Hi, I want us to build our own autonomous floor scrubber for malls, airports and office lobbies. Cleaning firms can't staff the night shift any more, so it has to wet, scrub and dry the floor by itself during opening hours, with people walking around it. Plan on 300 a year. I'd like to build it for under 9,000 euros, with the tooling paid off over the first two years.

It has to get through narrow doors and into lifts, so no more than 700 mm wide, 950 long and 1,300 high, and under 155 kg without water. It should clean a strip at least 450 mm wide, press on the floor with 400 N when the dirt needs it, carry 18 litres of clean water and take the dirty water back up. Moving speed is 3 km/h or better, and it must manage 5 degree ramps with full water. Budget 600 W for ordinary scrubbing, and give me four hours of that. It must stop short of a stair edge, and one red button has to kill all motion. People should be able to tell from its front which way it is about to turn, and it should come across as friendly. Cleaners must be able to change whatever wears or gets dirty every day without tools.

The dock is already fixed: 24 V at 50 A. It meets the back of the machine at 78 mm above the floor, with two power contacts 44 mm apart on the centre line. Outside those are two water couplings 132 mm apart: filling, 16 mm, on the machine's left, and draining, 32 mm, on its right. Everything low down lives in water and detergent.

**Design reasoning**

**What the building asks**

With 21 litres aboard a 140 kg machine weighs 161 kg, or 1,580 N. The hard cases are a 5 degree ramp with full water, full brush load with the tank nearly empty, and a stair edge at full speed. The 950 mm length settles more of the layout than any load does.

**Two discs and three wheels**

One disc for a 450 mm strip is 450 mm long. Two 10 inch discs side by side cover 510 mm and are 254 mm long. The machine is 840 mm long with the pair, so one big disc would make it about 1,035 mm. The two discs turn in opposite senses, so their torques on the chassis largely cancel.

It stands on two drive wheels and one castor between brushes and squeegee. With a castor at each corner, a door sill could hang a drive wheel in the air. Three points always touch. I estimate the centre of mass 165 mm ahead of the axle. The castor touches 256 mm ahead, so it carries 161 × 165 / 256 = 104 kg with the deck up, and about 126 kg when it brakes hard. It is rated for 180 kg.

**Pressing hard without lifting the nose**

The deck hangs on four parallel stainless links, 150 mm long, with acetal bushes on 10 mm pins. A vertical slide would have to move while it carries brush drag. The links only turn.

A locked actuator would lift the machine on every bump, so a 50 N/mm spring strut sits between actuator and deck. The strut shortens 0.41 mm for each millimetre of deck rise: (110 − 220 × 6/150) / 246. At the brushes the rate is therefore 50 × 0.41² = 8 N/mm, and a 3 mm bump changes the load by 25 N. The deck weighs about 260 N. For 490 N on the floor the strut pushes with (490 − 260) / 0.41 = 560 N, and lifting takes 260 / 0.41 = 630 N. The actuator gives 1,000 N.

The brushes stand 435 mm ahead of the axle. The castor lifts at about (1,580 × 165 − 60 × 193) / 435 = 570 N, where 60 N is the squeegee's load. A 12 kg steel plate on the deck is part of that balance. Without it the limit falls to about 450 N. With 19.5 litres moved 202 mm back to the rear tank it ends at 570 − 191 × 202 / 435 = 480 N, so the controller eases off to 450 N in the last quarter. The centre of mass must be measured before these loads are set.

Each brush carries up to 245 N at a mean radius of 0.10 m. With friction of 0.3 that takes 7.4 N m, and the gearmotor is rated 10 N m at 200 rpm.

**Drying in a short machine**

A squeegee that trails behind would add its own depth of 90 mm and an arm of at least 100 mm, which makes about 1,030 mm. It sits between brushes and drive wheels instead, as an arc of 760 mm radius with a rear blade 570 mm wide. The price is cornering. In a bend of 2.5 m the outer brush edge runs at √(2,628² + 435²) + 127 = 2,791 mm and the blade's end at 2,794 mm. Before a tighter turn the controller shuts the water and lifts the deck.

The squeegee has its own links and a 300 N actuator for a lift of about 60 N. A slot in the actuator's bracket lets it float 10 mm.

**Driving**

Each 250 W gearmotor gives 21 N m, which is 210 N at a 200 mm wheel and 1 m/s at 95 rpm. The ramp needs 1,580 × sin 5° = 138 N plus about 32 N of rolling drag. Scrubbing needs at most 0.3 × 490 N for the brushes, 36 N for the blades and 32 N rolling, together 215 N. The pair gives 420 N.

Two 6204 bearings carry each wheel, so the reducer sees only torque. With 465 N on a wheel, backing down a ramp, the outer bearing takes 465 × 46/29 = 740 N, and its static rating is about 6,500 N.

**Battery and tanks**

Four hours at 600 W is 2,400 Wh. In lead-acid, at 35 Wh/kg, that weighs 69 kg and brings the machine to 186 kg. Lithium iron phosphate weighs 23 kg. It costs more, but the mass limit decides.

The battery lies over the drive motors. Above it the clean tank stands in front, with 21.2 litres up to its full switch. The recovery tank stands behind, where it lifts out. Both are rotationally moulded polyethylene, with two grooves that stiffen the walls; the recovery tank sees 12 kPa of suction. The rear wall of the battery tray carries the dock's contacts and couplings.

**A head that looks before it turns**

Lamps alone could signal a turn, but a head with eyes also answers the wish for a friendly machine. It pans 45 degrees and rolls 15 degrees each way, with hard stops at 48 and 16.

I allow 4 kg, 136 mm above the roll axis and 46 mm ahead of the pan axis. Rolled and panned fully to the same side, it needs 4 × 9.81 × (0.136 × sin 15° + 0.046 × sin 45° × cos 15°) = 2.6 N m. Panning up to 60°/s in 0.1 s needs about 1.0 N m, with 0.1 kg m² of inertia. Each servo is rated 3 N m, and ball bearings carry the head.

**Covers and frame at 300 a year**

A large steel mould costs perhaps 80,000 euros, or 133 euros on each of the first 600 machines for the hood alone. So hood, side panels, rear cover, rear band and head shells are vacuum formed in 3 mm ABS (2.5 mm for the band) and trimmed on a router. That asks for open shapes with generous radii. The wheel covers have channels for lamps and are injection moulded, as are the lenses and the side trim bands. The chest panel is the largest moulding. Bonding blocks behind the covers follow free curves, so they are printed in nylon powder.

The chassis is 4 mm stainless sheet, laser cut, folded and welded, because it lives in detergent. Four aluminium uprights carry the shoulder plate and head.

**Leads and hoses**

Pumps and valves sit on the left side plate, contactor and fuses on the right. The 34 mm suction hose passes through the 44 mm between the drive motors' tails. The head's loom passes through the neck sleeve beside the post, with slack for both axes.

**Building and daily care**

The welded chassis gets its castor and drivers first. Then come the brush deck, built on a bench, the squeegee carriage and the wheels. The battery slides in from behind. Top deck, electronics, clean tank, neck, chest, flanks and head follow, and the recovery tank goes in after them.

The hood comes off by two thumb screws and a plug, and each brush by a 40 degree twist. Two star knobs free the squeegee. Behind the rear cover, also on two thumb screws, the recovery tank lifts over its stop and comes out, once its drain hose and the plug of its level switch are pulled off by hand.

**Check against the brief**

- Size: met. 630 wide, 840 long over the rear thumb screw, 1,160 high, or about 1,180 with the head rolled; the limits are 700, 950 and 1,300.
- Dry mass: met as drawn, 140 kg. The larger battery makes it about 149 kg, only 6 kg under the limit, so the changed machine must be weighed.
- Strip: met at 510 mm (450 asked). The discs stand 2 mm apart, and whether splayed bristles close that line is to be tested.
- Brush load: met, 490 N (400 asked), and 450 N in the last quarter.
- Water: met, 21.2 litres (18 asked), of which about 19.5 lie above the outlet. The recovery tank's switch trips at about 20 litres, so it just has room for that. How dry the floor is left is to be tested.
- Speed: met, 1 m/s, or 3.6 km/h (3 asked).
- Ramp: missed on the way down. On the way up, the bumper's underside is 35 mm high and 365 mm ahead of the castor's contact, where a ramp that starts abruptly has risen 365 × tan 5° = 32 mm. Whether tolerances and a worn castor use up the 3 mm between them has to be worked out. At 11 mm it would strike at any change of slope over 1.7 degrees. For the same reason the nose plate ends 35 mm up, and the hood's edge climbs from 22 mm at the sides to 40 mm in front. Whether the bumper still meets a shoe at that height is to be tested. Torque is enough, 170 N against 420 N. Grip is to be tested. Facing downhill, the centre of mass moves about 35 mm toward the castor, which leaves 1,580 × (91 − 35) / 256 = 350 N on the drive wheels. Holding 138 N there needs friction of 0.40, which a wet floor may not give. So the controller takes it down backwards. For that it needs a second lidar to see behind, and a contact strip there that bars reverse travel and leaves the dock clear. Where both can sit, on or beside a cover that comes off by hand, has to be worked out. The castor then swings to 316 mm ahead of the axle, which puts 1,580 × (151 + 35) / 316 = 930 N on the drive wheels and needs only 0.15.
- Four hours: missed once the battery ages. A new one just gives them, run flat (2,400 / 600). There is no reserve for ageing, and the 600 W is an estimate to be tested. To last four hours when aged to 80%, with a tenth of its charge kept back, the battery must grow to 2,400 / (0.8 × 0.9) = 3,330 Wh. That adds 9 kg and brings the machine to about 149 kg, and room for it has to be worked out.
- Stair edge: missed at full speed. Braking moves weight onto the castor. With friction of 0.4 and the centre of mass about 0.4 m up, that leaves 0.4 × 560 / (1 + 0.4 × 0.4 / 0.256) / 161 = 0.86 m/s², so it needs 0.58 m, but the castor follows the drop sensors by 0.28 m. The controller slows it to 0.5 m/s near mapped stairs, and to 0.4 m/s in reverse, where the sensors lead the drive wheels by 0.10 m. A map can be wrong, so a depth sensor must also watch the floor farther ahead and report an edge at least 0.58 m, plus the reaction distance, before the castor reaches it. Braking tests on a wet floor must set its range, and its place in the front has to be worked out. To be tested.
- People around it: not shown. Lidar, sonars and bumper sense them, but from full speed it needs 0.58 m to stop, and the bumper's rubber is only 23 mm deep. A safe speed near people has to be worked out from what the sensors see, then tested.
- Stop button: missed if the contactor welds. Two contacts open a safety relay that cuts drives and pumps, but the drives hang on one contactor, so a second must go in series. To be tested.
- Dock: met, all four positions: 78 mm up, contacts 44 mm and couplings 132 mm apart, filling on the left. Fuse and diode take 60 A. Whether its charging voltage suits eight lithium iron phosphate cells is a question for the buyer.
- Water and detergent low down: not shown. The drive motors and actuators must be ordered sealed. Brush hubs and bearing housings are bare aluminium, which alkaline detergent attacks, so they need a coating or stainless steel. Then it is to be tested, above all at the motors and plugs.
- Care without tools: met for brushes, squeegee blades and recovery tank, and for the squeegee's two end flaps. Socket screws there would need a key, so thumb screws with 16 mm knurled heads hold the flaps.
- Readable and friendly: to be tested with people.
- 9,000 euros: not costed. Formed covers, folded sheet and printed blocks serve it. The chest mould and the lithium battery work against it. A priced parts list, with all tooling spread over the first 600 machines, is needed before release.

**Ramps, stairs, stopping and battery life: still to be drawn**

The model that follows has no second lidar, no contact strip at the back, no larger battery, no second contactor and no depth sensor for the floor ahead. All five hold up its release.

design.py (build123d, millimetres) builds the pieces and their assembly, and ends with product, the parts list, where each made piece names the folder of its shop programs. Part 1 of 5:

FILE: design.py
"""LeoScrub: an autonomous floor scrubber. It faces -y."""
import math
from functools import cache

from build123d import *


# ---------------------------------------------------------------- skin
SKIN = 3  # wall of the formed covers
BOND, SEAM_GAP = 0.1, 0.4  # bond line of the acrylic adhesive; gap where covers only lap
# Waist: its radius about the z axis at each level, every 15 degrees from 15 (near the front) to 180 (the back)
WAIST_Z0, WAIST_STEP, WAIST_TURN = 20, 125, 15
WAIST = (
    (287, 300, 307, 306, 303, 304, 315, 333, 338, 323, 303, 295),
    (287, 300, 314, 324, 320, 316, 325, 339, 335, 318, 301, 294),
    (298, 296, 308, 324, 322, 318, 327, 336, 324, 308, 296, 292),
    (306, 292, 293, 298, 304, 307, 306, 304, 301, 295, 289, 287),
    (308, 291, 284, 278, 276, 274, 274, 279, 284, 284, 280, 278),
    (302, 286, 275, 266, 260, 257, 258, 267, 276, 277, 273, 270),
    (292, 278, 267, 259, 255, 254, 257, 266, 274, 274, 267, 264),
    (281, 268, 259, 254, 254, 257, 263, 271, 275, 270, 261, 257),
    (268, 259, 254, 254, 258, 263, 270, 274, 271, 263, 254, 250))
# Chest: sections square to a line that rises toward the back at 45 degrees.
# Height over that line, crown at 100 from the middle, half width, and fall of the bevel beyond it per 100
CHEST_PLANE = Plane((0, 0, 0), (1, 0, 0), (0, -1, 1))
CHEST_S0, CHEST_STEP, CHEST_BREAK = -40, 120, 6
CHEST = ((355, 9, 103, 34), (477, 8, 107, 41), (584, 7, 119, 50), (661, 6, 141, 54), (699, 4, 172, 56),
         (693, 4, 203, 56), (645, 3, 210, 56), (561, 3, 188, 57), (455, 3, 142, 56))
# Trim band: two facets that meet in a crease. It runs from the lidar slot over the shoulder to the middle of the back from there), and on down the other side.
# Each row: its edge on the chest (across, along), its crease (x, y, z), its edge on the waist (turn, z)
BAND = (((103, 6), (137, -267, 281), (31, 281)), ((109, 100), (142, -262, 410), (32, 409)), ((120, 208), (157, -248, 549), (36, 545)), ((143, 330), (182, -212, 679), (44, 669)),
        ((177, 462), (219, -146, 785), (60, 767)), ((206, 582), (250, -48, 852), (80, 832)), ((208, 686), (255, 66, 894), (104, 871)), ((174, 766), (219, 165, 917), (127, 894)),
        ((100, 809), (123, 241, 920), (153, 895)), ((0, 822), (0, 259, 921), (180, 895)))
BAND_INNER, BAND_CREASE, BAND_OUTER = zip(*BAND, *[((-across, along), (-x, y, z), (360 - turn, level)) for (across, along), (x, y, z), (turn, level) in BAND[-2::-1]])
BAND_PLANE = Plane((0, 0, 0), (1, 2, 0), (2, -1, 1))
BAND_WALL, BAND_BOND, BAND_LAP = 2.5, 0.3, 10  # it laps the chest by this much
BAND_LANDS, BAND_KNEE = (BAND_LAP, 4), 4  # on chest and waist it lies flat so far, and then bends toward its crease
BAND_SEAM, BAND_SEAM_TURN, BAND_BACK = 7, 131, len(BAND) - 1  # the rear band takes over just after this row, at this turn; the row of the back's middle
BAND_END = Plane.YZ.rotated((0, 0, BAND_SEAM_TURN)).offset(-SEAM_GAP)
EAVE, EAVE_Z, REAR_TOP = 5.5, 895, 905  # round the back it stands off the waist, and the rear cover tucks under it
# Side panel, seen from the side: the edge under the band, then round the skirt and the lidar slot
SLOT_Y, SLOT_TOP, SLOT_FLOOR = -211, 281, 246
SKIRT_Z, SEAM_Y, SEAM_LAP = 30, 190, 19
FLANK_EDGE = ((-253, SLOT_TOP), (-250, 412), (-236, 549), (-201, 675), (-138, 775), (-50, 843), (58, 883), (SEAM_Y - SEAM_LAP + 1, REAR_TOP - 1))
FLANK_SKIRT = ((FLANK_EDGE[-1][0], EAVE_Z - 13), (SEAM_Y, EAVE_Z - 13), (SEAM_Y, SKIRT_Z + 12), (90, SKIRT_Z + 10), (-48, SKIRT_Z), (-70, 56), (-112, 84), (-152, 125), (-178, 125), (-178, 205), (SLOT_Y, SLOT_FLOOR + 2), (SLOT_Y, SLOT_TOP))
LAMP = ((-88, 803), (-25, 836), (50, 860), (150, 872), (150, 828), (55, 814), (-22, 796))  # shoulder lamp: tip, upper edge, lower edge
FLANK_SONAR = (10, 625)
FLANK_SLOT_AT, FLANK_SLOT = (-10, 790), (18, 3)  # vent under the shoulder lamp
# Wheel cover and its light ring
RING_Z, RING_D, RING_W, RING_T = 219, 322, 17, 3
COVER_X, COVER_CROWN, COVER_TOE = 314, 700, 2.5  # outermost face, its radius seen from above, and how it turns in toward the front
COVER_Y, COVER_RIM = 12, RING_D / 2 + 2
MOULD_WALL, DRAFT = 2.5, 1
GATE_RELIEF = (20, 0.7)  # a panel's opening leaves room for the vestige of a moulding's gate: radius, depth
COVER_SLOT_Z, COVER_SLOT = 272, (170, 26)
TWIN_SONAR, TWIN_PITCH, COVER_SONAR_Z = (54, 26), 26, 222
# Heart, camera and neck
HEART_PLANE = Plane((0, -196, 778), (1, 0, 0), (0, -0.82, 0.57))
HEART_D, HEART_GEM, BADGE_TOP, BADGE_W = 134, 42, 116, 72
HEART_SEAM, HEART_ROOM = (1.6, 0.6), 8.6  # between the facets: width, depth; height of the lamp's room
CAMERA_PLANE = Plane((0, -265, 614), (1, 0, 0), (0, -0.97, 0.24))
CAMERA_WINDOW, CAMERA_FACE = (108, 34), (90, 25)
NECK_Y, NECK_Z, NECK_BALL, NECK_R, NECK_GAP = 58, 935, 83, 72, 3
# Hood: level, then in plan the half width of the front, the half width of the sides, where these begin, and the lean of the wall there
HOOD_Z, HOOD_Y, HOOD_LEAN, HOOD_BACK, HOOD_BROW = 22, -505, 10, -181, 192
HOOD = ((HOOD_Z, 208, 277, -452, 8), (80, 202, 271, -444, 12), (130, 189, 265, -420, 12), (HOOD_BROW, 186, 257, -413, 9))
HOOD_CORNER, HOOD_FALL = 40, 4  # corner radius, fall of the top toward the front
# Its shoulder rounds from the brow into the top: inset at the sides, per cent of the rise, and lean; in front it draws in by less
HOOD_SHOULDER, HOOD_FRONT = ((0, 0, 9), (2.5, 15, 27), (8, 31, 40), (16, 48, 45), (26, 66, 52), (39, 83, 64), (55, 95, 76), (72, 100, 86)), 0.7
HOOD_PAD, HOOD_PAD_Y = (310, 70), -412  # width and corner radius of the raised pad, and its front
SONAR_Z, SONAR_PITCH, SONAR_D, SONAR_FLANGE, SONAR_HOLE = 143, 115, 25, 32, 35
BUMPER_L, BUMPER_Y, BUMPER_Z, BUMPER_D = 464, -532, 46, 24  # its underside clears the foot of a 5 degree ramp
HOOD_RISE = Plane((0, -300, HOOD_Z), (1, 0, 0), (0, math.tan(math.radians(5)), 1))  # ahead of this line the hood's edge climbs as the ramp does
# Head: a spheroid, cut off in front for the bezel
HEAD_Y, HEAD_Z, HEAD_R, HEAD_H, HEAD_SEAM = 12, 1071, 260, 89, 0.3
STRIP, STRIP_HALF, STRIP_PLAY = (20, 6), 90, 0.15  # light strip round the back: height and depth, its turn to the middle of each round end, and its play in the shells
# The chin blends into the neck: rings about the neck's axis, each with its radius, its level under the head's middle, its tilt, and the blend's slope there
CHIN_BLEND, CHIN_BORE = ((66, -101, 0, 54), (72, -93.5, 0.5, 45), (80, -87, 2, 32), (88, -83.6, 3.3, 20), (97, -81.3, 4, 13), (108, -78, 4.2, 16)), NECK_R + 1
BEZEL_Y, VISOR_Y, VISOR = -143, -160, (189, 62)
EYE_PITCH, EYE, EYE_DOTS, EYE_DOT_PITCH = 170, 50, 8, 5
HEAD_FRAME = Pos(0, HEAD_Y, HEAD_Z)


@cache
def bends_of(rows):
    """Second derivatives of the natural cubic spline through evenly spaced rows."""
    bend = [[0.0] * len(rows[0]) for _ in rows]
    for _ in range(25):
        for k in range(1, len(rows) - 1):
            bend[k] = [(6 * (a - 2 * b + c) - p - q) / 4 for a, b, c, p, q in zip(*rows[k - 1:k + 2], bend[k - 1], bend[k + 1])]
    return bend


@cache
def between(rows, t):
    """The row at place t on that spline."""
    k = min(max(int(t), 0), len(rows) - 2)
    f, bend = t - k, bends_of(rows)
    return tuple(a + (b - a) * f - f * (1 - f) * ((2 - f) * p + (1 + f) * q) / 6 for a, b, p, q in zip(rows[k], rows[k + 1], bend[k], bend[k + 1]))


def waist_point(turn, z):
    radii = between(WAIST, (z - WAIST_Z0) / WAIST_STEP)
    r, = between(tuple((r,) for r in radii + radii[-2::-1]), turn / WAIST_TURN - 1)
    return Vector(r * math.sin(math.radians(turn)), -r * math.cos(math.radians(turn)), z)


def chest_point(x, s):
    high, crown, half, fall = between(CHEST, (s - CHEST_S0) / CHEST_STEP)
    bevel = sum(math.hypot(over, CHEST_BREAK) + over for over in (x - half, -x - half)) / 2
    return CHEST_PLANE.from_local_coords((x, s, high - crown * (x / 100) ** 2 - fall / 100 * bevel))


def normal_of(point, u, v):
    return (point(u + 0.1, v) - point(u - 0.1, v)).cross(point(u, v + 0.5) - point(u, v - 0.5)).normalized()


def skin(point, sections, out, inward):
    """A smooth face through sections of a surface, moved out along its normals, and all that lies behind it."""
    net = [[point(u, v) + normal_of(point, u, v) * out for u, v in section] for section in sections]
    return Solid.extrude(Face.make_surface_from_array_of_points(net, tol=0.04, min_deg=3, max_deg=3), inward)


@cache
def flank(out=0.0):
    """All that lies within the left flank, grown by out."""
    return skin(waist_point, [[(WAIST_TURN * (1 + k / 2), z) for k in range(20)] for z in range(0, 1001, 50)], out, Vector(-420, 0, 0))


@cache
def back(out=0.0):
    """All that lies within the back, grown by out."""
    return skin(waist_point, [[(WAIST_TURN * (7 + k / 2), z) for k in range(21)] for z in range(0, 1001, 50)], out, Vector(0, -330, 0))


@cache
def breast(out=0.0):
    """All that lies under the chest and its bevels, grown by out."""
    sections, right = [], (35, 70, 100, 122, 136, 145, 155, 164, 178, 200, 230, 275, 320)
    for s in range(CHEST_S0, 921, 40):
        shift = between(CHEST, (s - CHEST_S0) / CHEST_STEP)[2] - 150
        sections.append([(x + shift * math.sin(x * math.pi / 320), s) for x in (*(-x for x in right[::-1]), 0, *right)])
    return skin(chest_point, sections, out, CHEST_PLANE.z_dir * -650)


def beside(edge, t, d, stretch=1.0):
    """The place d to the right of an edge, at its row t; stretch is the length of a step in its first number."""
    (u0, v0), (u, v), (u1, v1) = (between(edge, t + step) for step in (-0.01, 0, 0.01))
    right = Vector(v1 - v0, (u0 - u1) * stretch).normalized() * d
    return u + right.X / stretch, v + right.Y


def band_seat(outer, t, d):
    """Where the band would lie on the chest, or on the waist, d in from its edge."""
    rear = min(max(BAND_BACK - abs(t - BAND_BACK) - BAND_SEAM + 1, 0), 1)
    if not outer:
        place = beside(BAND_INNER, t, d)
        return chest_point(*place) + normal_of(chest_point, *place) * BAND_BOND * (1 - rear / 2)
    place = beside(BAND_OUTER, t, -d, 4.5)
    return waist_point(*place) + normal_of(waist_point, *place) * (BAND_BOND + EAVE * rear ** 2 * (3 - 2 * rear) * (1 - d / 60))


def band_point(outer, t, d):
    """The underside of the band's inner or outer facet, d in from its edge; it runs on past the crease."""
    land = BAND_LANDS[outer]
    if d <= land:
        return band_seat(outer, t, d)
    foot, knee, f = band_seat(outer, t, land), band_seat(outer, t, land + BAND_KNEE), (d - land) / (2 * BAND_KNEE)
    slope = (Vector(between(BAND_CREASE, t)) - knee).normalized() * BAND_KNEE
    return knee + (foot - knee) * (1 - f) ** 2 + slope * f ** 2 if f < 1 else knee + slope * (2 * f - 1)


def band_facet(outer, rows, out, inward, run_on=(), run_out=()):
    """All that lies under one facet, grown by out."""
    steps = [BAND_LANDS[outer] + d for d in (*run_on, -32, -22, -15, -10, -6, -3, 0, 2, 4, 6, 8, 11, 16, 25, 40, 60, 85, 115, *run_out)]
    point = lambda d, t: band_point(outer, t / 100, d)
    return skin(point, [[(d, t) for d in steps] for t in rows], -out if outer else out, inward)


@cache
def under_band(out=0.0):
    """All that lies under the left band, grown by out."""
    rows = range(-40, 100 * BAND_SEAM + 61, 20)
    return (band_facet(0, rows, out, Vector(-565, 220, -220), (-62, -45)) & band_facet(1, rows, out, Vector(-480, 300, -210), run_out=(150, 190))).solids().sort_by(SortBy.VOLUME)[-1]


@cache
def under_rear_band(out=0.0):
    rows = range(100 * BAND_SEAM - 50, 100 * (2 * BAND_BACK - BAND_SEAM) + 51, 25)
    return (band_facet(0, rows, out, Vector(0, -20, -150), (-82, -62, -45)) & band_facet(1, rows, out, Vector(0, -220, -30))).solids().sort_by(SortBy.VOLUME)[-1]


def chest_top(x, y):
    """The point of the chest over (x, y)."""
    low, high = 400, 920
    for _ in range(20):
        s = (low + high) / 2
        low, high = (s, high) if chest_point(x, s).Y < y else (low, s)
    return chest_point(x, s)


def seen(plane, points):
    """Points of the robot as they lie in a sketch on that plane."""
    return [tuple(plane.to_local_coords(Vector(p)))[:2] for p in points]


def slanted(plane, shape_plane, points):
    """Points of a sketch on shape_plane as they lie in a sketch on plane."""
    return seen(plane, [shape_plane.from_local_coords((*p, 0)) for p in points])


def prism(outline, plane, reach=1100):
    """The room that a trimming cutter encloses."""
    return Solid.extrude(plane * outline.face(), plane.z_dir * reach)


@cache
def heart_outline(grow=0.0):
    """The keyhole of the heart's bezel and the badge above it."""
    middle, top = slanted(CHEST_PLANE, HEART_PLANE, [(0, 0), (0, BADGE_TOP - 4)])
    with BuildSketch() as outline:
        with Locations(middle):
            Circle(HEART_D / 2 + grow)
        with BuildLine():
            foot = HEART_D / 2 - 7 + grow
            Polyline((-foot, middle[1] + 22), (foot, middle[1] + 22), (BADGE_W / 2 + grow, top[1] + grow), (-BADGE_W / 2 - grow, top[1] + grow), close=True)
        make_face()
        fillet(outline.vertices().group_by(Axis.Y)[-1], 10 + grow)
    return outline.sketch


@cache
def camera_outline(grow=0.0):
    with BuildSketch() as outline:
        with Locations(*seen(CHEST_PLANE, [CAMERA_PLANE.origin])):
            SlotOverall(CAMERA_WINDOW[0] + 2 * grow, CAMERA_WINDOW[1] + 2 * grow)
    return outline.sketch


@cache
def chest_outline():
    edge = [beside(BAND_INNER, k / 2, BAND_LAP) for k in range(4 * BAND_BACK + 1)]
    foot = seen(CHEST_PLANE, [(0, -281, SLOT_TOP)])[0]
    edge[0], edge[-1] = ((x, s + 3) for x, s in (edge[0], edge[-1]))
    round_hole = lambda y, r: seen(CHEST_PLANE, [chest_top(r * math.sin(k * math.pi / 6), y + r * math.cos(k * math.pi / 6)) for k in range(12)])
    with BuildSketch() as outline:
        with BuildLine():
            Spline(*edge)
            ThreePointArc(edge[0], foot, edge[-1])
        make_face()
        with BuildLine():
            Spline(*round_hole(NECK_Y - 2, NECK_BALL + NECK_GAP + 2), periodic=True)
        make_face(mode=Mode.SUBTRACT)
        add(heart_outline(), mode=Mode.SUBTRACT)
        with Locations((0, heart_outline().bounding_box().min.Y + GATE_RELIEF[0] - GATE_RELIEF[1])):
            Circle(GATE_RELIEF[0], mode=Mode.SUBTRACT)
        add(camera_outline(), mode=Mode.SUBTRACT)
    return outline.sketch


def make_chest_panel():
    with BuildPart() as panel:
        add(prism(chest_outline(), CHEST_PLANE.offset(300), 500))
        add(breast(), mode=Mode.INTERSECT)
        add(breast(-SKIN), mode=Mode.SUBTRACT)
    return panel.part


def at_seam(point, gap):
    """The row at which a line along the band stands gap short of the seam, which lies in an upright plane through the z axis."""
    along, low, high = Rot(0, 0, BAND_SEAM_TURN) * Pos(1, 0), BAND_SEAM - 1, BAND_SEAM + 1
    for _ in range(20):
        t = (low + high) / 2
        low, high = (t, high) if point(t).dot(along.position) < -gap else (low, t)
    return t


@cache
def band_outline():
    lines = [*[lambda t, d=d: band_point(0, t, d) for d in (0, BAND_LAP + BAND_KNEE)], lambda t: Vector(between(BAND_CREASE, t)), lambda t: band_point(1, t, 0)]
    ends = [at_seam(line, -10) for line in lines]
    with BuildSketch() as outline:
        with BuildLine():
            for line, end in zip(lines[::3], ends[::3]):
                Spline(*seen(BAND_PLANE, [line(end * k / 14) for k in range(15)]))
            Polyline(*seen(BAND_PLANE, [line(end) for line, end in zip(lines, ends)]))
            Polyline(*seen(BAND_PLANE, [lines[k](0) for k in (0, 2, 3)]))
        make_face()
    return outline.sketch


@cache
def make_left_band():
    """Covers the seam between chest and flank."""
    with BuildPart() as band:
        add(prism(band_outline(), BAND_PLANE.offset(230), 440))
        add(under_band(BAND_WALL), mode=Mode.INTERSECT)
        add(under_band().fillet(BAND_WALL / 2, under_band().edges().sort_by_distance(BAND_CREASE[3])[:1]), mode=Mode.SUBTRACT)
        split(bisect_by=BAND_END, keep=Keep.BOTTOM)
    return band.part


@cache
def rear_band_outline():
    start = at_seam(lambda t: band_point(0, t, 0), 0)
    edge = [tuple(band_point(0, start + (BAND_BACK - start) * k / 6, 0))[:2] for k in range(13)]
    far = [Vector(end).normalized() * 400 for end in (edge[0], edge[-1])]
    with BuildSketch() as outline:
        with BuildLine():
            Spline(*edge)
            Polyline(edge[0], far[0], (0, 400), far[1], edge[-1])
        make_face()
    return outline.sketch


def control_seat(t):
    """A place in the middle of the rear band's upper facet."""
    point = lambda d, row: band_point(0, row / 100, d)
    return Plane(point(CONTROL_INSET, 100 * t), z_dir=normal_of(point, CONTROL_INSET, 100 * t)).offset(BAND_WALL).location


# The stop button faces up and back behind the neck, where a palm strikes it; key switch and reset button stand beside it
CONTROL_INSET, CONTROL_HOLE = 42, 22.5
CONTROLS = [control_seat(BAND_BACK + step) for step in (0, -0.5, 0.5)]
FILLER_SEAT, FILLER_NECK = control_seat(BAND_BACK + 1.15), (25, 33.2, 34)  # the clean tank is filled by hand here: bore, G1 thread, hole


def make_rear_band():
    """Closes the top between chest and rear cover, and sheds water over the cover's edge."""
    with BuildPart() as band:
        add(prism(rear_band_outline(), Plane.XY.offset(EAVE_Z), 100))
        add(under_rear_band(BAND_WALL), mode=Mode.INTERSECT)
        add(under_rear_band(), mode=Mode.SUBTRACT)
        drill(CONTROLS, CONTROL_HOLE, 8, -1)
        drill([FILLER_SEAT], FILLER_NECK[2], 8, -1)
    return band.part


def mirrored(piece):
    with BuildPart() as other:
        add(mirror(piece, Plane.YZ, mode=Mode.PRIVATE))
    return other.part


def make_right_band():
    return mirrored(make_left_band())


@cache
def lamp_outline(grow=0.0):
    with BuildSketch() as outline:
        with BuildLine():
            Spline(*LAMP[:4])
            Line(*LAMP[3:5])
            Spline(*LAMP[4:], LAMP[0])
        make_face()
        fillet(outline.vertices(), 3.5)
        if grow:
            offset(amount=grow)
    return outline.sketch


def cover_rim(turn):
    """Where the wheel cover's rim passes through the side panel, seen from the side."""
    r, toe, low, high = COVER_RIM, math.radians(COVER_TOE), 45, 135
    for _ in range(20):
        z = RING_Z + r * math.sin(turn)
        point = waist_point((low + high) / 2, z)
        point -= normal_of(waist_point, (low + high) / 2, z) * SKIN / 2
        r = COVER_RIM + BOND + (point.X * math.cos(toe) - point.Y * math.sin(toe) + SKIN / 2 - COVER_X) * math.tan(math.radians(DRAFT))
        ahead = point.Y * math.cos(toe) + point.X * math.sin(toe) < COVER_Y + r * math.cos(turn)
        low, high = ((low + high) / 2, high) if ahead else (low, (low + high) / 2)
    return point.Y, z


@cache
def flank_outline():
    with BuildSketch() as outline:
        with BuildLine():
            Spline(*FLANK_EDGE)
            FilletPolyline(FLANK_EDGE[-1], *FLANK_SKIRT, FLANK_EDGE[0], radius=8)
        make_face()
        with BuildLine():
            Spline(*[cover_rim(k * math.pi / 18) for k in range(36)], periodic=True)
        make_face(mode=Mode.SUBTRACT)
        add(lamp_outline(BOND), mode=Mode.SUBTRACT)
        with Locations((LAMP[3][0] - GATE_RELIEF[0] + GATE_RELIEF[1], (LAMP[3][1] + LAMP[4][1]) / 2)):
            Circle(GATE_RELIEF[0], mode=Mode.SUBTRACT)
        with Locations(FLANK_SONAR):
            SlotOverall(*(size + 2 * BOND for size in TWIN_SONAR), mode=Mode.SUBTRACT)
        with Locations(FLANK_SLOT_AT):
            SlotOverall(*FLANK_SLOT, mode=Mode.SUBTRACT)
    return outline.sketch


@cache
def make_left_panel():
    with BuildPart() as panel:
        add(prism(flank_outline(), Plane.YZ.offset(100), 300))
        add(flank(), mode=Mode.INTERSECT)
        add(flank(-SKIN), mode=Mode.SUBTRACT)
    return panel.part


def make_right_panel():
    return mirrored(make_left_panel())


REAR_PLANE = Plane((0, SEAM_Y - SEAM_LAP, 0), (-1, 0, 0), (0, 1, 0))
REAR_VENTS = [(x, z) for x in (-70, 70) for z in range(150, 251, 20)]
REAR_VENT = (100, 7)
DOCK_Z, DOCK = 78, (182, 50)  # window for the dock's contacts and water ports
REAR_EYE_X, REAR_EYE_Z, REAR_EYE = 133, 114, 58  # openings for the isolator's knob and the rear sonar


@cache
def rear_outline():
    with BuildSketch() as outline:
        Polygon(*both_sides([(320, SKIRT_Z + 12), (320, REAR_TOP)]), align=None)
        with Locations(*REAR_VENTS):
            SlotOverall(*REAR_VENT, mode=Mode.SUBTRACT)
        with Locations((0, DOCK_Z)):
            RectangleRounded(*DOCK, 8, mode=Mode.SUBTRACT)
        with Locations((-REAR_EYE_X, REAR_EYE_Z), (REAR_EYE_X, REAR_EYE_Z)):
            Circle(REAR_EYE / 2, mode=Mode.SUBTRACT)
    return outline.sketch


REAR_SCREW_Z = (122, 824)
REAR_SEATS = [Plane(waist_point(180, z), (1, 0, 0), normal) for z, normal in zip(REAR_SCREW_Z, ((0, 1, 0), normal_of(waist_point, 180, REAR_SCREW_Z[1])))]


def make_rear_cover():
    with BuildPart() as cover:
        add(prism(rear_outline(), REAR_PLANE, 200))
        add(back(SEAM_GAP + SKIN), mode=Mode.INTERSECT)
        add(back(SEAM_GAP), mode=Mode.SUBTRACT)
        with Locations(*[seat.location for seat in REAR_SEATS]):
            Cylinder(3.3, 12, mode=Mode.SUBTRACT)
    return cover.part


def hood_front(z):
    return HOOD_Y + (z - HOOD_Z) * math.tan(math.radians(HOOD_LEAN))


def hood_section(plane, y, front, side, side_y, inset, corner):
    with BuildSketch(plane) as plan:
        slant = math.atan2(side_y - y, side - front)
        front, side_y = front - inset * math.tan(slant / 2), side_y + inset * math.tan(math.pi / 4 - slant / 2)
        half = [(front, y + inset), (side - inset, side_y), (side - inset, HOOD_BACK + 40 - (HOOD_CORNER - corner))]
        Polygon(*half, *[(-x, y) for x, y in half[::-1]], align=None)
        fillet(plan.vertices().sort_by(Axis.Y)[:4], corner)
    return plan.sketch


@cache
def hood_body(wall=0.0):
    """The hood's outer body, or with wall the room in it."""
    sin, cos = lambda a: math.sin(math.radians(a)), lambda a: math.cos(math.radians(a))
    rows = [(HOOD_Z - 20, HOOD[0][1] + 2, HOOD[0][2] + 2, HOOD[0][3] - 3, HOOD[0][4]), *HOOD[1:]]
    plans = [hood_section(Plane.XY.offset(z - wall * sin(lean)), hood_front(z), front, side, side_y, wall * cos(lean), HOOD_CORNER - wall * cos(lean)) for z, front, side, side_y, lean in rows]
    shoulder, rise = plans[-1:], SLOT_FLOOR - 2 - SLOT_Y * math.tan(math.radians(HOOD_FALL)) - HOOD_BROW
    for inset, share, lean in HOOD_SHOULDER[1:]:
        plane = Plane((0, 0, HOOD_BROW + rise * share / 100 - wall * sin(lean)), (1, 0, 0), (0, -sin(HOOD_FALL * share / 100), cos(HOOD_FALL * share / 100)))
        shoulder.append(hood_section(plane, hood_front(HOOD_BROW) - (1 - HOOD_FRONT) * inset, *HOOD[-1][1:4], inset + wall * cos(lean), HOOD_CORNER - inset / 5 - wall * cos(lean)))
    with BuildPart() as pad:
        for z, spread in ((SLOT_FLOOR - 24, 24), (SLOT_FLOOR, 0)):
            with BuildSketch(Plane.XY.offset(z - wall)):
                grow = spread - wall * math.tan(math.pi / 8)
                with Locations((0, (HOOD_PAD_Y + 15 + HOOD_BACK + 100) / 2)):
                    RectangleRounded(HOOD_PAD[0] + 2 * grow, HOOD_BACK + 100 - HOOD_PAD_Y - 15 + 2 * grow, HOOD_PAD[1] + grow)
        loft()
    with BuildPart() as body:
        loft(plans, ruled=True)
        loft(shoulder)
        add(pad.part)
    return body.part


HOOD_FACE = Plane((0, hood_front(SONAR_Z), SONAR_Z), (1, 0, 0), (0, -math.cos(math.radians(HOOD_LEAN)), math.sin(math.radians(HOOD_LEAN))))
CORNER_SONAR = Plane((250.5, -431, SONAR_Z), (0.63, 0.77, 0), (0.76, -0.62, 0.14))
HOOD_SONARS = [HOOD_FACE.location * Pos(k * SONAR_PITCH, 0) for k in (-1, 0, 1)] + [
    Plane((side * CORNER_SONAR.origin.X, *tuple(CORNER_SONAR.origin)[1:]), z_dir=(side * CORNER_SONAR.z_dir.X, *tuple(CORNER_SONAR.z_dir)[1:])).location for side in (-1, 1)]


@cache
def hood_notch():
    """The hood's top is cut back for the lidar's slot; its corners run on under the side panels."""
    with BuildSketch() as notch:
        with BuildLine():
            half = [(212, HOOD_BACK + 12), (212, SLOT_Y - 3)]
            FilletPolyline(*half, *[(-x, y) for x, y in half[::-1]], radius=6, close=True)
        make_face()
    return notch.sketch


def make_hood():
    """With its two thumb screws out it draws off forward, for the brushes; the sonars stay on the chassis."""
    with BuildPart() as hood:
        add(hood_body())
        add(hood_body(SKIN), mode=Mode.SUBTRACT)
        split(bisect_by=Plane.XY.offset(HOOD_Z))
        split(bisect_by=HOOD_RISE)
        split(bisect_by=Plane.XZ.offset(-HOOD_BACK))
        add(prism(hood_notch(), Plane.XY.offset(HOOD_BROW), 60), mode=Mode.SUBTRACT)
        with Locations(*HOOD_SONARS):
            Cylinder(SONAR_HOLE / 2, 20, mode=Mode.SUBTRACT)
        drill(BUMPER_SCREWS + HOOD_SCREWS, CLEAR[5], 12)
    return hood.part


@cache
def head_body(wall=0.0):
    """The head's spheroid about its own middle, or with wall the room in it."""
    points = []
    for k in range(-18, 19):
        c, s = math.cos(k * math.pi / 36), math.sin(k * math.pi / 36)
        points.append(Vector(HEAD_R * c, HEAD_H * s) - Vector(HEAD_H * c, HEAD_R * s).normalized() * wall)
    with BuildPart() as body:
        with BuildSketch(Plane.YZ.rotated((0, 0, 180))):
            with BuildLine():
                Spline(*[(round(p.X, 6), p.Y) for p in points], tangents=((1, 0), (-1, 0)))
                Line((0, points[0].Y), (0, points[-1].Y))
            make_face()
        revolve(axis=Axis.Z)
    return body.part


@cache
def chin_body(wall=0.0):
    """The head with the blend under it, or with wall the room in it."""
    rings = [Pos(0, NECK_Y - HEAD_Y, z + wall * math.cos(math.radians(slope))) * Rot(tilt, 0, 0) * Wire.make_circle(r - wall * math.sin(math.radians(slope))) for r, z, tilt, slope in CHIN_BLEND]
    with BuildPart() as body:
        add(Rot(0, 0, 180) * head_body(wall))
        add(Solid.make_loft(rings))
    return body.part


def strip_room(play, depth):
    """What the light strip takes of the head's wall, from depth under its widest line."""
    high = STRIP[0] / 2 + play
    with BuildPart() as room:
        with BuildSketch(Plane.XZ.rotated((0, 0, 90 - STRIP_HALF))):
            with Locations((HEAD_R - depth, 0)):
                Rectangle(depth + 5, 2 * high, align=(Align.MIN, Align.CENTER))
        revolve(axis=Axis.Z, revolution_arc=2 * STRIP_HALF)
        with Locations(*[Rot(0, 0, side * STRIP_HALF) * at(0, HEAD_R - depth, 0, AFT) for side in SIDES]):
            Cylinder(high, depth + 5, align=FOOT)
    return room.part


def head_half(body, side):
    with BuildPart() as shell:
        add(body())
        add(body(SKIN), mode=Mode.SUBTRACT)
        split(bisect_by=Plane((0, 0, side * HEAD_SEAM), z_dir=(0, 0, side)))
        split(bisect_by=Plane((0, BEZEL_Y - HEAD_Y, 0), z_dir=(0, 1, 0)))
        add(strip_room(STRIP_PLAY, 10), mode=Mode.SUBTRACT)
    return shell.part


# ---------------------------------------------------------------- features and standard parts
UP, DOWN, LEFT, RIGHT, FORE, AFT = (0, 0, 1), (0, 0, -1), (1, 0, 0), (-1, 0, 0), (0, -1, 0), (0, 1, 0)
SIDES = (1, -1)  # left, right
FOOT = (Align.CENTER, Align.CENTER, Align.MIN)
HANG = (Align.CENTER, Align.CENTER, Align.MAX)
CLEAR = {3: 3.4, 4: 4.5, 5: 5.5, 6: 6.6, 8: 9}  # ISO 273 medium
PITCH = {3: 0.5, 4: 0.7, 5: 0.8, 6: 1, 8: 1.25}
CAP_HEAD = {3: (5.5, 2.5), 4: (7, 3), 5: (8.5, 4), 6: (10, 5), 8: (13, 6)}  # ISO 4762: head, key
BUTTON_HEAD = {3: (5.7, 1.65, 2), 4: (7.6, 2.2, 2.5), 5: (9.5, 2.75, 3), 6: (10.5, 3.3, 4)}  # ISO 7380: head, height, key


def at(x, y, z, way=UP, across=None):
    """A place whose z axis points that way."""
    return Plane((x, y, z), across or (AFT if abs(way[0]) > 0.9 else LEFT), way).location


def circle_of(count, radius, first=0):
    return [Rot(0, 0, first + 360 * k / count) * Pos(radius, 0) for k in range(count)]


def grid_of(dx, dy):
    return [Pos(i * dx / 2, j * dy / 2) for i in (-1, 1) for j in (-1, 1)]


def lifted(places, z):
    return [place * Pos(0, 0, z) for place in places]


def under(places, z):
    """The same places, z further along their axes and facing the other way."""
    return [place * at(0, 0, z, DOWN) for place in places]


def drill(places, d, depth, start=0.0):
    """Holes that run down the z axis of each place."""
    with Locations(*[place * Pos(0, 0, -start) for place in places]):
        Cylinder(d / 2, depth, align=HANG, mode=Mode.SUBTRACT)


def drill_blind(places, d, depth, start=0.0):
    """Blind holes that end in the drill's point."""
    drill(places, d, depth, start)
    with Locations(*[place * Pos(0, 0, -start - depth) for place in places]):
        Cone(0, d / 2, 0.3 * d, align=HANG, mode=Mode.SUBTRACT)


def bend_radius(t):
    return t if t < 3 else math.ceil(1.25 * t)


def flange(edge, out, up, width, leg, t, angle=90):
    """A bend and its straight leg. It starts at the middle of a sheet's edge, on the face toward which it folds."""
    r, plane = bend_radius(t), Plane(edge, out, Vector(out).cross(Vector(up)))
    on = lambda radius, turn, run=0: (radius * math.sin(math.radians(turn)) + run * math.cos(math.radians(turn)), r - radius * math.cos(math.radians(turn)) + run * math.sin(math.radians(turn)))
    with BuildPart() as bent:
        with BuildSketch(plane):
            with BuildLine():
                for radius in (r, r + t):
                    ThreePointArc(on(radius, 0), on(radius, angle / 2), on(radius, angle))
                Polyline(on(r, angle), on(r, angle, leg), on(r + t, angle, leg), on(r + t, angle))
                Line(on(r, 0), on(r + t, 0))
            make_face()
        extrude(amount=width / 2, both=True)
    return bent.part


def turned(*profile):
    """A body of revolution about z from (radius, z) corners."""
    with BuildPart() as body:
        with BuildSketch(Plane.XZ):
            Polygon(*profile, align=None)
        revolve(axis=Axis.Z)
    return body.part


def both_sides(half):
    return [*half, *[(-x, y) for x, y in half[::-1]]]


@cache
def make_ring(bore, d, height):
    """A washer, sleeve, tube or spring, standing on z = 0."""
    with BuildPart() as ring:
        Cylinder(d / 2, height, align=FOOT)
        Hole(bore / 2)
    return ring.part


def key_socket(z, size):
    with BuildSketch(Plane.XY.offset(z)) as socket:
        RegularPolygon(size / 2, 6, major_radius=False)
    extrude(socket.sketch, amount=-0.5 * size, mode=Mode.SUBTRACT)


@cache
def make_cap_screw(d, length):
    with BuildPart() as screw:
        Cylinder(CAP_HEAD[d][0] / 2, d, align=FOOT)
        Cylinder(d / 2, length, align=HANG)
        key_socket(d, CAP_HEAD[d][1])
    return screw.part


@cache
def make_button_screw(d, length):
    head, high, key = BUTTON_HEAD[d]
    with BuildPart() as screw:
        add(turned((0, -length), (d / 2, -length), (d / 2, 0), (head / 2, 0), (head / 2, 0.15 * high), (0.42 * head, 0.55 * high), (0.65 * key, high), (0, high)))
        key_socket(high, key)
    return screw.part


@cache
def make_set_screw(d, length):
    with BuildPart() as screw:
        Cylinder(d / 2, length, align=HANG)
        key_socket(0, d / 2)
    return screw.part


@cache
def make_shoulder_screw(length):
    """ISO 7379: shoulder 8, thread M6."""
    with BuildPart() as screw:
        add(turned((0, -length - 11), (3, -length - 11), (3, -length), (3.98, -length), (3.98, 0), (6.5, 0), (6.5, 5.5), (0, 5.5)))
        key_socket(5.5, 4)
    return screw.part


@cache
def make_nut(d, across, height):
    with BuildPart() as nut:
        with BuildSketch():
            RegularPolygon(across / 2, 6, major_radius=False)
            Circle(d / 2, mode=Mode.SUBTRACT)
        extrude(amount=height)
    return nut.part


LOCK_NUT = {4: (7, 3.2, 5), 6: (10, 5.2, 7)}  # ISO 10511: across the flats, height of the hexagon, height with the nylon ring


@cache
def make_lock_nut(d):
    across, hexagon, high = LOCK_NUT[d]
    with BuildPart() as nut:
        add(make_nut(d, across, hexagon))
        add(make_ring(d, 0.9 * across, high))
    return nut.part


def make_knurled_screw(d, length):
    """DIN 653."""
    return turned((0, -length), (d / 2, -length), (d / 2, 0), (2 * d, 0), (2 * d, d - 1.5), (2 * d - 0.5, d - 1), (0, d - 1))


KNOB, KNOB_HUB, KNOB_INSERT, KNOB_STUD = (32, 21), (12, 10), (7, 13), (6, 16)  # star knob: diameter and height of each part


def make_star_knob():
    d, high = KNOB
    with BuildPart() as knob:
        with BuildSketch(Plane.XY.offset(KNOB_HUB[1])) as star:
            Circle(d / 2)
            with PolarLocations(0.56 * d, 7):
                Circle(0.15 * d, mode=Mode.SUBTRACT)
            fillet(star.vertices(), 0.06 * d)
        extrude(amount=high - KNOB_HUB[1])
        with Locations((0, 0, high - 0.9 * d)):
            Sphere(0.9 * d, mode=Mode.INTERSECT)
        Cylinder(KNOB_HUB[0] / 2, KNOB_HUB[1], align=FOOT)
        Cylinder(KNOB_INSERT[0] / 2, KNOB_INSERT[1], align=FOOT, mode=Mode.SUBTRACT)
    return knob.part


def make_knob_stud():
    with BuildPart() as stud:
        Cylinder(KNOB_INSERT[0] / 2, KNOB_INSERT[1], align=FOOT)
        Cylinder(KNOB_STUD[0] / 2, KNOB_STUD[1], align=HANG)
    return stud.part


CLINCH_HOLE = 8.7


def make_clinch_nut():
    return turned((3, -0.9), (CLINCH_HOLE / 2, -0.9), (CLINCH_HOLE / 2, 0), (5.5, 0), (5.5, 4), (3, 4))


def make_wing_nut():
    with BuildPart() as nut:
        Cone(5, 4, 6.5, align=FOOT)
        with BuildSketch(Plane.XZ):
            for side in SIDES:
                Polygon(*[(side * x, z) for x, z in ((3, 2.3), (12.5, 8), (12.5, 11.5), (8.5, 13), (3, 6.4))][::side], align=None)
        extrude(amount=1, both=True)
        Hole(2.5)
    return nut.part


@cache
def make_insert(d, length):
    with BuildPart() as insert:
        Cylinder((d + 1) / 2, length, align=HANG)
        Hole(d / 2)
    return insert.part


@cache
def make_clip(groove, d, t):
    """A retaining clip, open toward -x."""
    with BuildPart() as clip:
        add(make_ring(groove, d, t))
        Box(d, 0.8 * groove, 3 * t, align=(Align.MAX, Align.CENTER, Align.CENTER), mode=Mode.SUBTRACT)
    return clip.part


@cache
def make_standoff(d, across, length, stud):
    """Hexagon standoff: tapped at the top, with a stud below z = 0."""
    with BuildPart() as post:
        with BuildSketch():
            RegularPolygon(across / 2, 6, major_radius=False)
        extrude(amount=length)
        Cylinder(d / 2, stud, align=HANG)
        drill([Pos(0, 0, length)], d, min(length - 1.5, 3 * d))
    return post.part


def make_bearing_inner(bore, d, width):
    return make_ring(bore, bore + 0.32 * (d - bore), width)


def make_bearing_outer(bore, d, width):
    return make_ring(bore + 0.32 * (d - bore) + 0.1, d, width)


def key_size(shaft):
    """DIN 6885: the key's width and the depth of its seat."""
    return (5, 3) if shaft <= 17 else (6, 3.5)


def key_place(shaft, z):
    return Pos(shaft / 2 - key_size(shaft)[1], 0, z)


@cache
def make_key(shaft, length):
    """Form A, lying along z with its underside on x = 0."""
    width = key_size(shaft)[0]
    with BuildPart() as key:
        with BuildSketch(Plane.YZ):
            SlotOverall(length, width, rotation=90)
        extrude(amount=width)
    return key.part


def keyseat(shaft, z, length):
    add(key_place(shaft, z) * make_key(shaft, length), mode=Mode.SUBTRACT)


def keyway(shaft, z, length, play=0.0):
    width, seat = key_size(shaft)
    with Locations((0, 0, z)):
        Box(shaft / 2 + width - seat + 0.3, width + play, length, align=(Align.MIN, Align.CENTER, Align.MIN), mode=Mode.SUBTRACT)


def cable_way(size):
    return Circle(size[0] / 2, mode=Mode.PRIVATE) if size[0] == size[1] else SlotOverall(*size, mode=Mode.PRIVATE)


def cut_ways(places, size, t):
    """Cable ways through a sheet whose face each place lies on."""
    for place in places:
        with BuildSketch(Plane(place)) as way:
            add(cable_way(size))
        extrude(way.sketch, amount=-t, mode=Mode.SUBTRACT)


GROMMET_WALL, GROMMET_LIP = 1.5, 2


@cache
def make_edge_grommet(size, t):
    """Lines a cable way; the sheet lies under z = 0."""
    with BuildPart() as grommet:
        for grow, low, high, mode in ((GROMMET_LIP, -t - GROMMET_LIP, -t, Mode.ADD), (0, -t, 0, Mode.ADD), (GROMMET_LIP, 0, GROMMET_LIP, Mode.ADD),
                                      (-GROMMET_WALL, -t - GROMMET_LIP, GROMMET_LIP, Mode.SUBTRACT)):
            with BuildSketch(Plane.XY.offset(low)):
                add(cable_way([side + 2 * grow for side in size]))
            extrude(amount=high - low, mode=mode)
    return grommet.part


P_CLIP_D, P_CLIP_W, P_CLIP_T, P_CLIP_SCREW, P_CLIP_END = 8, 10, 1.2, 12, 17
P_CLIP_AXIS, P_CLIP_LEGS = P_CLIP_D / 2 + P_CLIP_T, 2 * P_CLIP_T


def make_cable_clip():
    """The cable runs along y; the screw is at +x."""
    with BuildPart() as clip:
        with BuildSketch(Plane.XZ):
            Rectangle(P_CLIP_END, P_CLIP_LEGS, align=Align.MIN)
            with Locations((0, P_CLIP_AXIS)):
                Circle(P_CLIP_AXIS)
                Circle(P_CLIP_D / 2, mode=Mode.SUBTRACT)
        extrude(amount=P_CLIP_W / 2, both=True)
        drill([Pos(P_CLIP_SCREW, 0, P_CLIP_LEGS)], 4.4, P_CLIP_LEGS)
    return clip.part


# ---------------------------------------------------------------- chassis
PLATE = 4  # stainless sheet of chassis, deck and brackets
BEND = bend_radius(PLATE)
SIDE_X = 180  # inner face of the side plates
SIDE_OUT = SIDE_X + PLATE
FLOOR_Z, SHELF_Z, DECK_Z = 100, 149, 336  # undersides of the bulkhead's foot, of the battery tray and of the top deck
DECK_TOP = DECK_Z + PLATE
BULKHEAD_Y, SHELF_Y, SIDE_END = -120, (-76, 245), 232  # front face of the bulkhead, ends of the battery tray, rear edge of the side plates
HOSE_WINDOW, LEVER_WINDOW = ((-125, 65), (134, 232)), ((20, 85), (104, 132))  # in the battery tray, x and y; in its rear wall, x and z
NOSE_Z, RAIL_Y, RAIL_LEG = (122, 190), (-150, 160), 30
NOSE_FACE = HOOD_FACE.offset(-SKIN - 0.2)
POST, POST_X, POST_Y, SHOULDER_Z = 25, 201, (-30, 85), 850
SHOULDER_TOP = SHOULDER_Z + PLATE
POSTS = [(side * POST_X, y) for side in SIDES for y in POST_Y]
PAD, PAD_X = (30, 150, 6), (-140, 30, 140)
BATTERY, BATTERY_Y, BATTERY_Z = (340, 200, 176), 28, SHELF_Z + PLATE
BATTERY_HOLES, BATTERY_SOCKET = [Pos(side * 120, -18) for side in SIDES], (-135, 200)  # the socket faces the rear cover: x, z

# Drive: 250 W through 25:1 gives 21 N m at 95 rpm, which at the 200 wheel is 210 N and 1 m/s
WHEEL_D, WHEEL_W, TRACK, AXLE_Y = 200, 50, 480, 100
MOTOR_TURN, BRAKE_LEVER = 10, 142  # the brakes' release levers point aft and this much upward; their reach
AXLES = [at(0, AXLE_Y, WHEEL_D / 2, (side, 0, 0), (0, math.cos(math.radians(MOTOR_TURN)), math.sin(math.radians(MOTOR_TURN)))) for side in SIDES]
WHEEL_BEARING = (20, 47, 14)  # 6204
DRIVE_BOLTS, DRIVE_SPIGOT, DRIVE_FLANGE, DRIVE_LENGTH = 38, 54, 12, 158
SLEEVE, HUB_L, AXLE_STUB, WHEEL_KEY = (28, 15), 32, 16, 22
BEARING_X = SIDE_X + 7
SLEEVE_X = BEARING_X + 2 * WHEEL_BEARING[2] + SLEEVE[1]
HUB_X = SLEEVE_X + SLEEVE[1]
STUB_X = SIDE_X - 30
SEAL = (SLEEVE[0], 40, 7)
# The robot stands on three points, its drive wheels and a castor (wheel 75, plate 77 x 67), so no sill or ramp hangs a drive wheel.
# The brushes take their load off the castor. Two rollers at the back run 14 clear of the floor, and only keep it from rearing
CASTOR_D, CASTOR_W, CASTOR_TRAIL, CASTOR_HOLES, CASTOR_PLATE, CASTOR_Y = 75, 30, 30, (51.5, 61.5), 4, -186
CASTOR = Pos(0, CASTOR_Y, FLOOR_Z)
ROLLER_D, ROLLER_H = 38, 12
TAIL_ROLLERS = [at(side * SIDE_X, 215, 14 + ROLLER_D / 2, (-side, 0, 0)) for side in SIDES]

# Brush deck: two 10 inch discs on parallel links
BRUSH_D, BRUSH_X, BRUSH_Y, BRUSH_Z = 254, 128, -335, (30, 45)
BRUSHES = [Pos(side * BRUSH_X, BRUSH_Y) for side in SIDES]
SCRUB_Z, SCRUB_TOP, SCRUB_Y = 72, 76, (-410, -270)
BRUSH_MOTOR, BRUSH_BOLTS, BRUSH_PILOT, BRUSH_SHAFT = (96, 116), 33, 40, 15
BRUSH_HUB_Z = (26, 68)
BAYONET, BAYONET_TURN, BAYONET_PLAY, LUG_Z, HUB_FLANGE = (60, 80), 40, 0.5, (31, 38), (100, 9)
PLUNGERS = [Pos(0, 0, BRUSH_Z[1]) * place for place in circle_of(3, sum(BAYONET) / 4)]
LINK_RUN, LINK_DROP, LINK_W, LINK_T, LINK_Z = 150, 6, 26, 6, (111, 171)
LINK_L = math.hypot(LINK_RUN, LINK_DROP)
LINK_Y = BRUSH_Y + LINK_RUN
LINK_PIN, BUSH_D, BUSH_FLANGE = 10, 14, 5
LINK_X = SIDE_OUT + BUSH_FLANGE
LUG_X = LINK_X + LINK_T + BUSH_FLANGE
PIN_GRIP = LINK_T + BUSH_FLANGE + PLATE + 0.3
NOZZLES = [Pos(side * 74, BRUSH_Y - 30, SCRUB_TOP) for side in SIDES]
# Lift actuators hang on 6 mm pins in angle brackets
EYE_HIGH, EYE_D = 40, 16
DECK_FOOT, LIFT_FOOT = (56, ((20, -18), (20, 18))), (28, ((26, 0), (46, 0)))  # width of a bracket, and its bolts
DECK_EYES = (Vector(0, BULKHEAD_Y - EYE_HIGH, 226), Vector(0, BRUSH_Y - 45, SCRUB_TOP + EYE_HIGH))
DECK_STROKE = (-16, 24)  # the deck rises 35; the way out loads the spring and follows worn bristles

# The deck weighs 260 N. With the spring it presses with 300 N in ordinary work and 490 N at most, and the drive wheels keep 750 N or more.
WEIGHT_T, WEIGHT_Y, WEIGHT_X, WEIGHT_WING = 20, (-468, -236), (178, 254), (-378, -270)  # the deck's weight plate: its ends, and its half widths without and with the wings
WEIGHT_SCREWS = [Pos(x, y, SCRUB_TOP) for x, y in both_sides(((50, -300), (100, -398)))]
BRUSH_SPRING, SPRING_SEAT = (35, 5, 54), (36, 3, 5)  # spring: outside, wire, fitted length; its seat: outside, height of flange and of pilot
STRUT_FLOAT, STRUT_SHOULDER, YOKE_D = 15, 60, 24
STRUT_L = SPRING_SEAT[2] + STRUT_SHOULDER + STRUT_FLOAT + 11  # from the end of the actuator's rod to the pin
# Squeegee: an arc close behind the brushes, pushed along by four parallel links. Its weight bends the blades by 2; then two rollers carry it
BLADE_R, BLADE_Y, BLADE_HALF, BLADE_T, STRAP_T = 760, -93, 21.5, 3, 1.5
BAR, BAR_Z = (30, 20), 22
BAR_TOP = BAR_Z + BAR[1]
BLADE_FRAME = Pos(0, BLADE_Y - BLADE_R)
BLADE_BOLTS, KNOB_TURN, ROLLER_AT, SWING = [7.8 * (k - 2.5) for k in range(6)], 18, 20.9, 2.5
NOTCHES, NOTCH, FLAP_PITCH = range(-18, 19, 4), (6, 7), 18
SHOE_T, SHOE_HALF, SHOE_SEAL = 5, 19, 4  # the foam ring in the shoe is drawn free
SHOE_TOP = BAR_TOP + SHOE_T
SUCTION_BORE, SPIGOT_D, SPIGOT_H, SPIGOT_PILOT, SPIGOT_SCREW, SPIGOT_FLANGE = 24, 34, 32, 2, 27, (70, 40, 4)
CARRIER_Z, CARRIER_PIN_Y, CARRIER_PIN_Z, SQUEEGEE_LIFT, SQUEEGEE_FLOAT = 55, -115, (78, 133), 30, 10
CARRIER_TOP = CARRIER_Z + PLATE
FLOOR_ROLLERS = [at(side * 150, -43, 2 + ROLLER_D / 2, (side, 0, 0)) for side in SIDES]
LIFT_AT, ANCHOR_Y, ANCHOR_TURN, ANCHOR = (36, -97), -58, 9, (7, 7, 4)  # spring anchor: diameter, height, height of its groove
LIFT_EYES = (Vector(*LIFT_AT, DECK_Z - EYE_HIGH), Vector(*LIFT_AT, CARRIER_TOP + EYE_HIGH))
YOKE_CHEEK = YOKE_D / 2 + 0.2 + PLATE / 2
BRACKETS = [at(0, BULKHEAD_Y, DECK_EYES[0].Z, FORE, RIGHT), *[at(side * YOKE_CHEEK, DECK_EYES[1].Y, SCRUB_TOP, UP, (side, 0, 0)) for side in SIDES], at(*LIFT_AT, DECK_Z, DOWN), at(*LIFT_AT, CARRIER_TOP)]
# Pivots of the links on the side plates: the deck's four, then the squeegee's
LINK_ENDS = [(side, y, z) for y, levels in ((LINK_Y, LINK_Z), (CARRIER_PIN_Y + LINK_RUN, [z + LINK_DROP for z in CARRIER_PIN_Z])) for side in SIDES for z in levels]


def on_arc(turn, radius=BLADE_R, z=0.0):
    """A place on the squeegee, about the centre of its arc; its y axis points outward."""
    return Rot(0, 0, -turn) * Pos(0, radius, z)


SWING_PINS = [Pos(110, -132), Pos(-110, -132), Pos(0, -42)]
KNOBS = [BLADE_FRAME * on_arc(side * KNOB_TURN, z=SHOE_TOP) for side in SIDES]
ROLLERS = [*[BLADE_FRAME * on_arc(side * ROLLER_AT, z=BAR_TOP) for side in SIDES], *FLOOR_ROLLERS, *TAIL_ROLLERS]
BAR_ENDS = [on_arc(side * BLADE_HALF, z=BAR_Z + BAR[1] / 2) * at(0, 0, 0, (side, 0, 0), (0, side, 0)) for side in SIDES]
FLAP_HOLES = [Pos(side * FLAP_PITCH / 2, 0) for side in SIDES]
SPIGOTS = [Pos(0, BLADE_Y, SHOE_TOP), at(-24, 192, DECK_Z, DOWN, AFT)]  # on the squeegee; under the recovery tank
SPIGOT_SCREWS = [spigot * Pos(side * SPIGOT_SCREW, 0, SPIGOT_FLANGE[2]) for spigot in SPIGOTS for side in SIDES]
BAR_ANCHORS = [Pos((BLADE_FRAME * on_arc(side * ANCHOR_TURN, z=SHOE_TOP)).position) for side in SIDES]
CARRIER_ANCHORS = [at(anchor.position.X, ANCHOR_Y, CARRIER_Z, DOWN) for anchor in BAR_ANCHORS]
CENTRING = (6.5, 1, ANCHOR_Y - BAR_ANCHORS[0].position.Y - ANCHOR[0])  # spring: outside, wire, fitted length

# Tanks: 21.2 L of clean water in front, up to the full switch. The recovery tank, 25.5 L, stands just inside the rear cover, on two foam seals
TANK_W, TANK_WALL, TANK_Z, TANK_EDGE = 372, 5, DECK_TOP + PAD[2], 15
CLEAN_TANK, CLEAN_Y = (188, 400, 70), -71  # depth, height, corner
RECOVERY_TANK, RECOVERY_Y = (204, 408, 80), 131
MANHOLE, FILLER, FILLER_AT = (220, 130, 30), 50, (-116, 20)
PIPE, PIPE_HOLE, PIPE_L, GROMMET_FLANGE = (28, 32), 40, 355, (48, 3)
PORT_Y = SPIGOTS[1].position.Y
SUCTION_AT, FAN_AT, DRAIN_AT = (SPIGOTS[1].position.X, PORT_Y), (100, PORT_Y), (-88, PORT_Y)
PORT_GASKET, DRAIN_BORE, DRAIN_THREAD, DRAIN_HOLE, DRAIN_NOTCH = 4.5, 25, 33.2, 34, 56  # the gasket is drawn free; the thread is G1
FAN, FAN_BOLTS, FAN_HORN = (122, 60, 90, 100), 50, (-82, 16)  # fan housing and motor: diameter and height of each; where its outlet points down
FAN_GASKET, FAN_GAP, FAN_SPACER = 6, 4, 8  # the gasket free and squeezed; the spacers that stop it
TUBE, OVERFLOW_TUBE, BRUSH_TUBE, DOSING_TUBE, SUCTION_HOSE, CUFF = 8, 12, 6, 4, 34, (39, 15, 29)  # cuff: outside, depth of its socket, length
ELBOW = (18, 36)  # from the spigot's end to the corner, and from there to the mouth
PORT_D, PORT_STEM = 20, 16
TRAY_Z, TRAY_Y, TRAY_T, TRAY_HOLES = TANK_Z + CLEAN_TANK[1] + 2, (-90, 22), 2, (14, 30)
POUCH, POUCH_AT = (180, 100, 56), (30, sum(TRAY_Y) / 2)
TANK_STOP_Y, TANK_STOP, TANK_LIFT = RECOVERY_Y + RECOVERY_TANK[0] / 2 + 1, (100, 16), 24
DOCK_Y = SHELF_Y[1] + BEND + PLATE
CORNER_Z, CORNER_T, CORNER_SINK = 110, 8, 10  # shelf of the corner brackets; depth of their sonars behind the hood's face
PANEL_Y, PANEL_T, PANEL = -176, PLATE, (300, 265)

# Bought units with a base plate and two ears: place, and width, height and depth of the case
on_panel = lambda x, z: at(x, PANEL_Y, z, FORE)
on_side = lambda side, y, z: at(side * SIDE_OUT, y, z, (side, 0, 0), (0, side, 0))
UNITS = {"Computer": (on_panel(-48, 535) * Rot(0, 0, 180), (160, 115, 48)), "Modem": (on_panel(96, 535) * Rot(0, 0, 90), (85, 60, 24)),
         "Converter": (on_panel(96, 415) * Rot(0, 0, 90), (74, 70, 32)),
         "Wheel driver": (at(-104, BULKHEAD_Y, 290, FORE), (118, 70, 34)), "Brush driver": (at(104, BULKHEAD_Y, 290, FORE), (118, 70, 34)),
         "Contactor": (on_side(-1, -70, 268), (56, 56, 60)), "Main fuse": (on_side(-1, 178, 245), (56, 28, 30)),
         "Fuse block": (on_side(-1, 102, 290), (56, 36, 30)), "Charge diode": (on_side(-1, 16, 275), (56, 40, 30)),
         "Isolator": (at(-REAR_EYE_X, DOCK_Y, REAR_EYE_Z, AFT), (56, 56, 42)), "Rear sonar": (at(REAR_EYE_X, DOCK_Y, REAR_EYE_Z, AFT), (56, 56, 36)),
         "Safety relay": (at(0, 150, SHOULDER_Z, DOWN), (80, 44, 28)),
         "Water pump": (on_side(1, -45, 290), (110, 56, 58)), "Strainer": (on_side(1, 150, 290), (50, 44, 46)),
         "Water valve": (on_side(1, -75, 232), (40, 36, 50)), "Dosing pump": (on_side(1, 60, 228), (48, 44, 60)), "Fill valve": (on_side(1, 175, 238), (40, 36, 50)),
         **{f"{hand} drop sensor": (at(side * 228, -432, CORNER_Z, DOWN) * Rot(0, 0, -side * 40), (24, 20, 14)) for side, hand in zip(SIDES, ("Left", "Right"))},
         **{f"{hand} rear drop sensor": (at(side * 150, 205, SHELF_Z, DOWN, (0, side, 0)), (24, 20, 14)) for side, hand in zip(SIDES, ("Left", "Right"))}}
EAR, EAR_T, PORT_DEPTH = 14, 2, 10
WATER_PORTS = {"Strainer": (TUBE, Pos(0, 0, 46), at(-25, 0, 23, RIGHT)), "Water pump": (TUBE, at(55, 0, 29, LEFT), at(-55, 0, 29, RIGHT)),  # push-in: tube, inlet, outlet
               "Water valve": (TUBE, Pos(0, 0, 50), at(-20, 0, 13, RIGHT)), "Dosing pump": (DOSING_TUBE, Pos(0, 0, 60), at(-24, 0, 14, RIGHT))}
WATER_PORTS["Fill valve"] = WATER_PORTS["Water valve"]
BOARD, BOARD_HOLES, BOARD_T, BOARD_POST = (150, 90), (140, 80), 1.6, 12
BOARD_AT = on_panel(-48, 412)
HEADERS = {"Supply": (-57, -36), "Coil": (-41, -36), "Drives": (-21, -36), "Hood": (2, -36), "Rear": (22, -36), "Water": (47, -36),  # plugs on the control board
           "Computer": (-56, 36), "Stop": (-39, 36), "Right flank": (-17, 36), "Heart": (2, 36), "Left flank": (22, 36), "Head": (42, 36), "Lights": (57, 36)}
LIDAR_Y, LIDAR, LIDAR_HOLES = -243, (56, 48, 50, 38), (44, 44)  # body side and height, head diameter and height
TRIM_T, TRIM_Y, TRIM_POST = 2, -204, (120, -228, 50)
TRIM_TOP = DECK_Z - TRIM_POST[2]
SLOT_LENS, SLOT_LENS_Z, SLOT_LENS_X, SLOT_LENS_WALL = (128, 30, 12), (4, 14), 112, 2  # length, width and point; height of its skirt and of its ridge
SLOT_LAMPS = [at(side * SLOT_LENS_X, TRIM_Y - TRIM_T, (SLOT_TOP + SLOT_FLOOR) / 2, FORE, (side, 0, 0)) for side in SIDES]
DOCK_BLOCK, CONTACT_X, COUPLING_X, DOCK_SCREW = (176, 44, 30), 22, 66, (41, 15)
CONTACT_THREAD, COUPLING_PORT, COUPLING_D, DRAIN_TAIL = 20, 12, (16, 32), 22  # couplings: fill, drain

# Blocks bonded in the covers, and where their screws sit
FLANK_FEET, FLANK_PEG, FLANK_POST_Z = ((236, -132), (236, 150)), (8, 10), 790
CHEST_FOOT, CHEST_LEG = (72, -244), (90, 168)
HOOD_PIN_Y, HOOD_PIN_Z, HOOD_PIN_X = -204, 135, 260.5  # between the deck's links, even at the ends of their swing
CORNER_SCREW_Y, CORNER_SCREW_Z = (-420, -396), 172

# Neck and head
ROCKER, ROCKER_Z, ROCKER_SCREWS = 50, (NECK_Z - 30, NECK_Z + 32), 38
PAN_BEARING, ROLL_BEARING = (17, 35, 10), (8, 22, 7)  # 6003, 608
ROLL_SEAT = ROLL_BEARING[1] - 0.01  # M7
